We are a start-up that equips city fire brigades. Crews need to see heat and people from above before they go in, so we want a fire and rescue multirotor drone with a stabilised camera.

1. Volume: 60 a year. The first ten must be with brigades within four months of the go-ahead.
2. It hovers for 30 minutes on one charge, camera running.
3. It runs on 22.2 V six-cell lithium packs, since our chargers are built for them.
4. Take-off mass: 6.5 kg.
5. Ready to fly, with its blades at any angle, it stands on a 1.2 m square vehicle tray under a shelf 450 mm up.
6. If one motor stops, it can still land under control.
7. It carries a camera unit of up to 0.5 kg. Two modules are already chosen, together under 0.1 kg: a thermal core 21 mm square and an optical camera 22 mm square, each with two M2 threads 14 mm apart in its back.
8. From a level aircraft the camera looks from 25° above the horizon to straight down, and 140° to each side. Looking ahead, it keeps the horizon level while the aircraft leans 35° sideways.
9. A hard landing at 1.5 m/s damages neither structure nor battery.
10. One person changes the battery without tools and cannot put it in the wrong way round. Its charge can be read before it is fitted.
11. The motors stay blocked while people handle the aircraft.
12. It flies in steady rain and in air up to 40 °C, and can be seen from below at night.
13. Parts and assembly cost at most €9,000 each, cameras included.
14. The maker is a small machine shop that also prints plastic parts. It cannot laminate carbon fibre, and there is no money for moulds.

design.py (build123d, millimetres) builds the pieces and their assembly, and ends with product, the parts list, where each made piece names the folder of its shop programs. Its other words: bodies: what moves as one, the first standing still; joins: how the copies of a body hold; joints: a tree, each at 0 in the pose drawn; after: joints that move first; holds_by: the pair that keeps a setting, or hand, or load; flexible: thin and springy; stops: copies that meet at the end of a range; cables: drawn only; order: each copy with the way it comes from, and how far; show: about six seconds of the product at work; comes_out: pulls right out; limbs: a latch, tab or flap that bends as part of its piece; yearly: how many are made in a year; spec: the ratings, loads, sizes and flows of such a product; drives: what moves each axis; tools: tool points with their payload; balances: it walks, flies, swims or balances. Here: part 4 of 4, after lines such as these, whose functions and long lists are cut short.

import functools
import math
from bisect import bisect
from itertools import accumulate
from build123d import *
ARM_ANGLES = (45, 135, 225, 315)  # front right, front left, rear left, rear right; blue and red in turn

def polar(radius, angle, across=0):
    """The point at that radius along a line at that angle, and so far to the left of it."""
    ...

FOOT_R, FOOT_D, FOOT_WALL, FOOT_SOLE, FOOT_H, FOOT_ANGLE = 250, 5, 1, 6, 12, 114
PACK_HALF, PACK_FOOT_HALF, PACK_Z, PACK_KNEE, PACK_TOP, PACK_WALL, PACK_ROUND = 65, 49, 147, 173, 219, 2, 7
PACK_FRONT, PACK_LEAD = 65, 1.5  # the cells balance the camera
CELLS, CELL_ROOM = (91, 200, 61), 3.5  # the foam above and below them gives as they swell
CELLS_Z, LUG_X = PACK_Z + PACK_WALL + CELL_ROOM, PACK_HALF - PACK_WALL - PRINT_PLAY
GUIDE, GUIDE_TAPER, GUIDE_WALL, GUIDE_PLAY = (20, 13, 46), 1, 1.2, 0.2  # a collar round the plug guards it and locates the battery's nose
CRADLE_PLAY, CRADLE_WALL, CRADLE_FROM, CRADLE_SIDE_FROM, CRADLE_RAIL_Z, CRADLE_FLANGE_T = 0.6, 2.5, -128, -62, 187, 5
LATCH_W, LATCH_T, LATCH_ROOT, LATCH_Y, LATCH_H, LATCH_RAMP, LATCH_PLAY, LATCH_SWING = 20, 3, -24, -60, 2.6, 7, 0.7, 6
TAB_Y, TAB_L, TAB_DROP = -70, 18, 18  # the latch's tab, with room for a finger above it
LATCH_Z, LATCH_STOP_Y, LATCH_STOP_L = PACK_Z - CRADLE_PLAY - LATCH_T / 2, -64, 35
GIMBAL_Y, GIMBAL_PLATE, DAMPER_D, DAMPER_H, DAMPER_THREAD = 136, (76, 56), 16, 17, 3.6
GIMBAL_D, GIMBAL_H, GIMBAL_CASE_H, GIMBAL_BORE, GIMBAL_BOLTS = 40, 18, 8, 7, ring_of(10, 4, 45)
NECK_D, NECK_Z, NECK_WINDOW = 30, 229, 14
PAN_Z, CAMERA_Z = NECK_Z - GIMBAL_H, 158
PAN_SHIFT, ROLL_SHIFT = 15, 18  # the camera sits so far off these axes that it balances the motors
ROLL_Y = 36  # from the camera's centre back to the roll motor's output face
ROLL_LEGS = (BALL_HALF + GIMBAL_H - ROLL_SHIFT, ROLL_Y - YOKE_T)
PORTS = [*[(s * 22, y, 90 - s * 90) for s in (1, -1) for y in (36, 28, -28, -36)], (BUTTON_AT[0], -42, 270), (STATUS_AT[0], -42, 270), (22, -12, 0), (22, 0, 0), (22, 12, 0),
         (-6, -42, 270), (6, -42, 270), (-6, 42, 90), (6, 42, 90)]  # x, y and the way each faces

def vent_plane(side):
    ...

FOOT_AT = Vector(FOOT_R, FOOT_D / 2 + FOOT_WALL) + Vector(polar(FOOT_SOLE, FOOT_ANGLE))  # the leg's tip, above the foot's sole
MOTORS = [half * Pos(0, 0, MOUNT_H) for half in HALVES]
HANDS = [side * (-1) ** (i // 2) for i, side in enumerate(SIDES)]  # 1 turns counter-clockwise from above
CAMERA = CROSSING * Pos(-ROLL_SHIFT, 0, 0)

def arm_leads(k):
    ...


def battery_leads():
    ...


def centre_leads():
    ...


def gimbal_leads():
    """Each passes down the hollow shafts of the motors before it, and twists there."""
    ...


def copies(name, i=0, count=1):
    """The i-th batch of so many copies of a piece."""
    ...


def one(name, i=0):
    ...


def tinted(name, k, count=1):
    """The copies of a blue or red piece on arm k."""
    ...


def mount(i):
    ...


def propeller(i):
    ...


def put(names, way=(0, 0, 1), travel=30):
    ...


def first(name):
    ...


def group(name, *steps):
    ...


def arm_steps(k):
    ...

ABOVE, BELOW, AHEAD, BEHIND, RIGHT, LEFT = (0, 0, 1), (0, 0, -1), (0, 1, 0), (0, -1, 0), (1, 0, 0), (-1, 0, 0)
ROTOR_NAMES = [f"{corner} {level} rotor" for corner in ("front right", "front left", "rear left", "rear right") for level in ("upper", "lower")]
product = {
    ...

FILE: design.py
    "joints": [
        *[{"name": name, "type": "hinge", "on": "frame", "moves": name, "at": list(motor.position), "axis": [0, 0, hand]} for name, motor, hand in zip(ROTOR_NAMES, MOTORS, HANDS)],
        {"name": "camera pan", "type": "hinge", "on": "frame", "moves": "pan", "at": [0, GIMBAL_Y, PAN_Z + GIMBAL_H / 2], "axis": [0, 0, 1], "range": [-160, 160]},
        {"name": "camera roll", "type": "hinge", "on": "pan", "moves": "roll", "at": [0, GIMBAL_Y + PAN_SHIFT - ROLL_Y - GIMBAL_H / 2, CAMERA_Z], "axis": [0, 1, 0], "range": [-40, 40]},
        {"name": "camera tilt", "type": "hinge", "on": "roll", "moves": "tilt", "at": [ROLL_LEGS[0] - GIMBAL_H / 2, GIMBAL_Y + PAN_SHIFT, CAMERA_Z], "axis": [1, 0, 0], "range": [-90, 30]},
        {"name": "battery", "type": "slide", "on": "frame", "moves": "battery", "at": [0, 0, PACK_Z], "axis": [0, -1, 0], "range": [-LATCH_PLAY, PACK_FRONT + GUIDE[1] - CRADLE_FROM + 5],
         "comes_out": True, "after": {"battery latch": LATCH_SWING}, "holds_by": ["Cradle-1", "Battery case-1"]},
    ],
    "limbs": [{"name": "battery latch", "of": "Cradle-1", "box": [[-LATCH_W / 2 - 1, TAB_Y - TAB_L - 1, PACK_Z - TAB_DROP - 5], [LATCH_W / 2 + 1, LATCH_ROOT, CELLS_Z]],
               "at": [0, LATCH_ROOT, LATCH_Z], "axis": [1, 0, 0], "range": [0, LATCH_SWING]}],
    "stops": [{"joint": "battery", "at": -LATCH_PLAY, "between": ["Battery case-1", "Cradle-1"]}, {"joint": "battery latch", "at": LATCH_SWING, "between": ["battery latch", "Latch stop-1"]}],
    # A rotor's motor gives 0.7 N m at 25 A up to 6,000 rpm; its propeller takes that torque at 4,900 rpm and lifts 30 N. Hover is about 3,000 rpm.
    "drives": [
        *[{"joint": name, "by": [one("Stator", i), one("Magnet ring", i)], "rated": 0.4, "peak": 0.7, "speed": 36000} for i, name in enumerate(ROTOR_NAMES)],
        *[{"joint": f"camera {axis}", "by": [one("Gimbal motor case", i), one("Gimbal motor output", i)], "rated": 0.1, "peak": 0.2, "speed": 90} for i, axis in enumerate(("pan", "roll", "tilt"))],
    ],
    # The payload is the camera unit, which hangs from the gimbal plate; the gimbal's own load is its two camera modules.
    "tools": [{"on": "Gimbal plate-1", "at": [0, GIMBAL_Y, NECK_Z], "payload_kg": 0.5}, {"on": "Camera back-1", "at": list(CAMERA.position), "payload_kg": 0.1}],
    "balances": True,
    # Supply rails:
    #   22.2 V from the pack: 42 A in hover, 200 A for seconds with all eight motors at their peak; the flight controller holds the lasting current to 120 A, which lifts about twice the weight:
    #     the pack's fuse, 8 AWG pair, anti-spark plug (the hard disconnect; its shrouded half is on the pack), current sensor, power board.
    #     A seven-core lead takes the cells' taps to the balance socket, for the charger.
    #   22.2 V to each of the eight speed controllers, 5 A in hover and 25 A at most: XT30 plug, 16 AWG pair in the tube; three 18 AWG phase leads, 15 mm long, to its stator.
    #   5 V 2 A twice, from two fused regulators on the power board: four-core leads to the flight controller, with the pack's volts and amperes.
    #     The flight controller feeds control radio, satellite receiver, compass, safety button and status lamp through their own leads.
    #   12 V 2 A from the third fused regulator: a two-core lead each to gimbal controller and video radio, and a pair through each tube to its lamp.
    # Drivers and inputs:
    #   Each rotor: its speed controller, which senses the winding (no encoder, no brake), on a signal lead from the flight controller.
    #   Each gimbal motor and its encoder: one many-core lead from the gimbal controller; a fourth feeds both cameras and brings their video; a fifth reads the gyroscope behind them.
    #   The safety button blocks all eight motor outputs until it is held; once they run, the pilot's stop switch cuts them through the control radio.
    #   After each landing the flight controller blocks them again by itself, until the button is held anew.
    # A lead of several cores is drawn as one cable
    "cables": [*[cable for k in range(4) for cable in arm_leads(k)], *battery_leads(), *centre_leads(), *gimbal_leads()],
    # Leads are soldered and threaded as the pieces go in, which the steps leave out
    "order": [
        *[step for k in range(4) for step in arm_steps(k)],
        group("board", first("Power board-1"), put([*copies("Power socket", 0, 8), *copies("Two-way socket", 0, 6), *copies("Four-way socket", 0, 2)]), put("Current sensor-1", BELOW)),
        group("pan motor", first("Gimbal plate-1"), put(["Gimbal motor case-1", "Gimbal motor output-1"], BELOW), put(copies("Gimbal screw", 0, 4), ABOVE, 40),
              put(copies("Damper", 0, 4), BELOW), put(copies("Damper screw", 0, 4))),
        *[group(f"bracket {k + 1}", first(one("Leg bracket", k)), put(copies("Frame dowel", k, 2))) for k in range(4)],
        group("deck", first("Deck-1"), put(["Satellite receiver-1", "Compass-1"]), put([*copies("Unit screw", 3, 2), *copies("Unit screw", 4, 2)], BELOW)),
        group("top plate", first("Top plate-1"), put([*copies("Plate bush", 0, 4), *copies("End guard", 0, 2), "Side guard-1"]), put(copies("Spacer", 0, 4), BELOW), put(copies("Spacer screw", 0, 4)),
              put(copies("Spacer", 1, 4)), put(copies("Spacer screw", 1, 4), BELOW), put("Video radio-1"), put(copies("Unit screw", 2, 2), BELOW),
              put(copies("Damping pad", 0, 4)), put("Flight controller-1"), put("Coax plug-3", RIGHT, 8)),
        group("lower hull", first("Lower hull-1"), put(["Antenna jack-2", "Antenna jack-3"]), put(["Jack nut-2", "Jack nut-3"], BELOW),
              put("Status lamp-1", AHEAD, 15), put("Safety button-1", BEHIND), put("Button nut-1", AHEAD, 15),
              *[put(one("Port collar", 2 * k + 1), (*polar(1, angle), 0), 10) for k, angle in enumerate(ARM_ANGLES)]),
        *[group(f"{side} grille", first(f"{side} grille-1"), put(f"{side} membrane-1", -vent_plane(s).z_dir)) for side, s in (("Right", 1), ("Left", -1))],
        group("canopy", first("Canopy-1"), put(copies("Insert", 0, 4), BELOW), put("@Right grille", vent_plane(1).z_dir), put("@Left grille", vent_plane(-1).z_dir),
              put("Antenna jack-1", BELOW, 100), put("Jack nut-1"), put("Sealing ring-1"), put("Satellite antenna-1"),
              *[put(one("Port collar", 2 * k), (*polar(1, angle), 0), 10) for k, angle in enumerate(ARM_ANGLES)]),
        group("camera", first("Camera back-1"), put(["Gimbal motor case-3", "Gimbal motor output-3"], RIGHT), put(copies("Gimbal screw", 5, 4), LEFT, 70), put("Camera gyroscope-1", AHEAD),
              put(["Thermal camera-1", "Optical camera-1"], AHEAD, 50), put(copies("Camera screw", 0, 4), BEHIND), put("Camera front-1", AHEAD, 60), put(copies("Shell screw", 0, 2), BEHIND)),
        group("pan arm", first("Pan arm-1"), put("Axis bush-1", BELOW, 10), put(["Axis bush-3", "Lead bush-1"], BEHIND, 10), put("Stop pin-1"), put("Stop pin-2", BEHIND),
              put(["Gimbal motor case-2", "Gimbal motor output-2"], AHEAD), put(copies("Gimbal screw", 1, 4), BEHIND)),
        group("roll arm", first("Roll arm-1"), put("Axis bush-2", AHEAD, 10), put(["Axis bush-4", "Lead bush-2"], RIGHT, 10)),
        group("cradle", first("Cradle-1"), put(copies("Insert", 4, 2), AHEAD), put("Buffer-1", BEHIND), put("Latch stop-1", RIGHT, 60)),
        group("battery cap", first("Battery cap-1"), put(copies("Insert", 2, 2), LEFT), put(copies("Insert", 3, 2), RIGHT), put("Gauge board-1", AHEAD, 40), put(copies("Tapping screw", 0, 2), AHEAD, 40)),
        group("cells", first("Cells-1"), put(copies("Cell strip", 0, 2), BELOW), put(copies("Cell strip", 1, 2)), put("Cell block-1", LEFT), put("Cell block-2", RIGHT), put("Foam pad-1", BEHIND)),
        # Plug and balance socket are wired to the cells first, and go in ahead of them
        group("battery", first("Battery case-1"), put(["Battery plug-1", "Balance socket-1"], BEHIND, 225), put("@cells", BEHIND, 215), put(copies("Plug screw", 0, 2), AHEAD), put("@battery cap", BEHIND),
              put(copies("Case screw", 0, 2), LEFT), put(copies("Case screw", 1, 2), RIGHT)),
        first("Lower plate-1"), put(["End guard-3", "Lead guard-1"]),
        put(copies("Board post", 0, 4)), put("@board"), put(copies("Board screw", 0, 4)), put(copies("Lock nut", 0, 4), BELOW),
        put("Control radio-1", BELOW), put(copies("Unit screw", 0, 2)), put("Gimbal controller-1"), put(copies("Unit screw", 1, 2), BELOW),
        put("Video plug-1", BEHIND, 8), put("Harness plug-1", AHEAD, 8), put("Coax plug-2", LEFT, 8),
        put("@pan motor", ABOVE, 40), put(copies("Damper screw", 1, 4), BELOW),
        *[put(copies("Power plug", k, 2), (*polar(1, angle), 0)) for k, angle in enumerate(ARM_ANGLES)],
        put([*copies("Two-way plug", 0, 6), *copies("Four-way plug", 0, 2)]),
        # From here the frame stands on its four brackets, and a rest bears each arm's tip until the clamp screws are in
        *[put(f"@bracket {k + 1}", BELOW) for k in range(4)],
        put([*copies("Inner clamp", 0, 8)[1::2], *[tinted("root clamp", k, 2)[1] for k in range(4)]]),
        *[put(f"@arm {k + 1}", ABOVE, 50) for k in range(4)],
        put([*copies("Inner clamp", 0, 8)[0::2], *[tinted("root clamp", k, 2)[0] for k in range(4)]]),
        put("@top plate", ABOVE, 40), put(copies("Clamp screw", 0, 16), ABOVE, 50),
        put(copies("Cross pin", 0, 4), ABOVE, 50), put([tinted("knob", k)[0] for k in range(4)], BELOW),
        *[put([one("Signal plug", n) for n, at in enumerate(PORTS) if at[2] == way], (*polar(1, way), 0), 10) for way in (0, 90, 180, 270)],
        put("@deck"), put(copies("Spacer screw", 2, 4)), put("Coax plug-1", BEHIND, 8),
        put("@lower hull", BELOW, 60), put("@canopy", ABOVE, 100), put(copies("Canopy screw", 0, 4), BELOW),
        put("@cradle", BELOW, 80), put(copies("Cradle sleeve", 0, 4), BELOW, 40), put(copies("Cradle screw", 0, 4), BELOW, 40),
        put("Battery socket-1", AHEAD, 20), put(copies("Socket screw", 0, 2), AHEAD, 10),
        put("@pan arm", BELOW), put(copies("Gimbal screw", 3, 4), BELOW),
        put("@roll arm", AHEAD), put(copies("Gimbal screw", 4, 4), AHEAD), put("@camera", BELOW, 60), put([*copies("Gimbal screw", 2, 4), "Stop pin-3"], RIGHT),
        put(copies("Leg", 0, 4), BELOW), *[put(copies("Leg screw", k, 2), (*polar(1, angle - 90), 0)) for k, angle in enumerate(ARM_ANGLES)],
        *[put(one("Foot", k), (*polar(-math.cos(math.radians(FOOT_ANGLE)), angle), -math.sin(math.radians(FOOT_ANGLE))), 15) for k, angle in enumerate(ARM_ANGLES)],
        put(["Whip antenna-1", "Video antenna-1"], BELOW, 15), put("@battery", BEHIND, 250),
        *[step for s, way in enumerate((ABOVE, BELOW)) for step in (
            put([propeller(i) for i in range(s, 8, 2)], way), put(copies("Propeller cap", 0, 8)[s::2], way), put([n for i in range(s, 8, 2) for n in copies("Propeller screw", i, 2)], way))],
    ],
    "show": [
        {"move": {name: 360 for name in ROTOR_NAMES}, "seconds": 1.2},
        {"move": {**{name: 1440 for name in ROTOR_NAMES}, "camera pan": 90, "camera tilt": -45, "camera roll": 20}, "seconds": 1.6, "steady": True},
        {"move": {**{name: 2880 for name in ROTOR_NAMES}, "camera pan": -120, "camera tilt": -90, "camera roll": -20}, "seconds": 2, "steady": True},
        {"move": {**{name: 3600 for name in ROTOR_NAMES}, "camera pan": 0, "camera tilt": 0, "camera roll": 0}, "seconds": 1.4, "steady": True},
    ],
    # As drawn, with its leads, it weighs 7.5 kg and hovers on 930 W: 30 minutes take 78% of the pack.
    # At full power each coaxial pair lifts 50 N. A hard landing, at 1.5 m/s on leg and rubber sole (55 N/mm), puts 500 N on each foot and 700 N on the battery.
    "spec": {"grams": 6500, "volts": 22.2, "watts": 930, "run_hours": 0.5,
             "loads": [{"on": mount(0), "newtons": 50, "way": list(ABOVE), "at": list(MOTORS[0].position)},
                       {"on": "Leg-1", "newtons": 500, "way": list(ABOVE), "at": [*polar(FOOT_AT.X, ARM_ANGLES[0]), FOOT_AT.Y]},
                       {"on": "Cells-1", "newtons": 700, "way": list(BELOW), "at": [0, PACK_FRONT - PACK_WALL - CELLS[1] / 2, CELLS_Z + CELLS[2] / 2]}]},
}
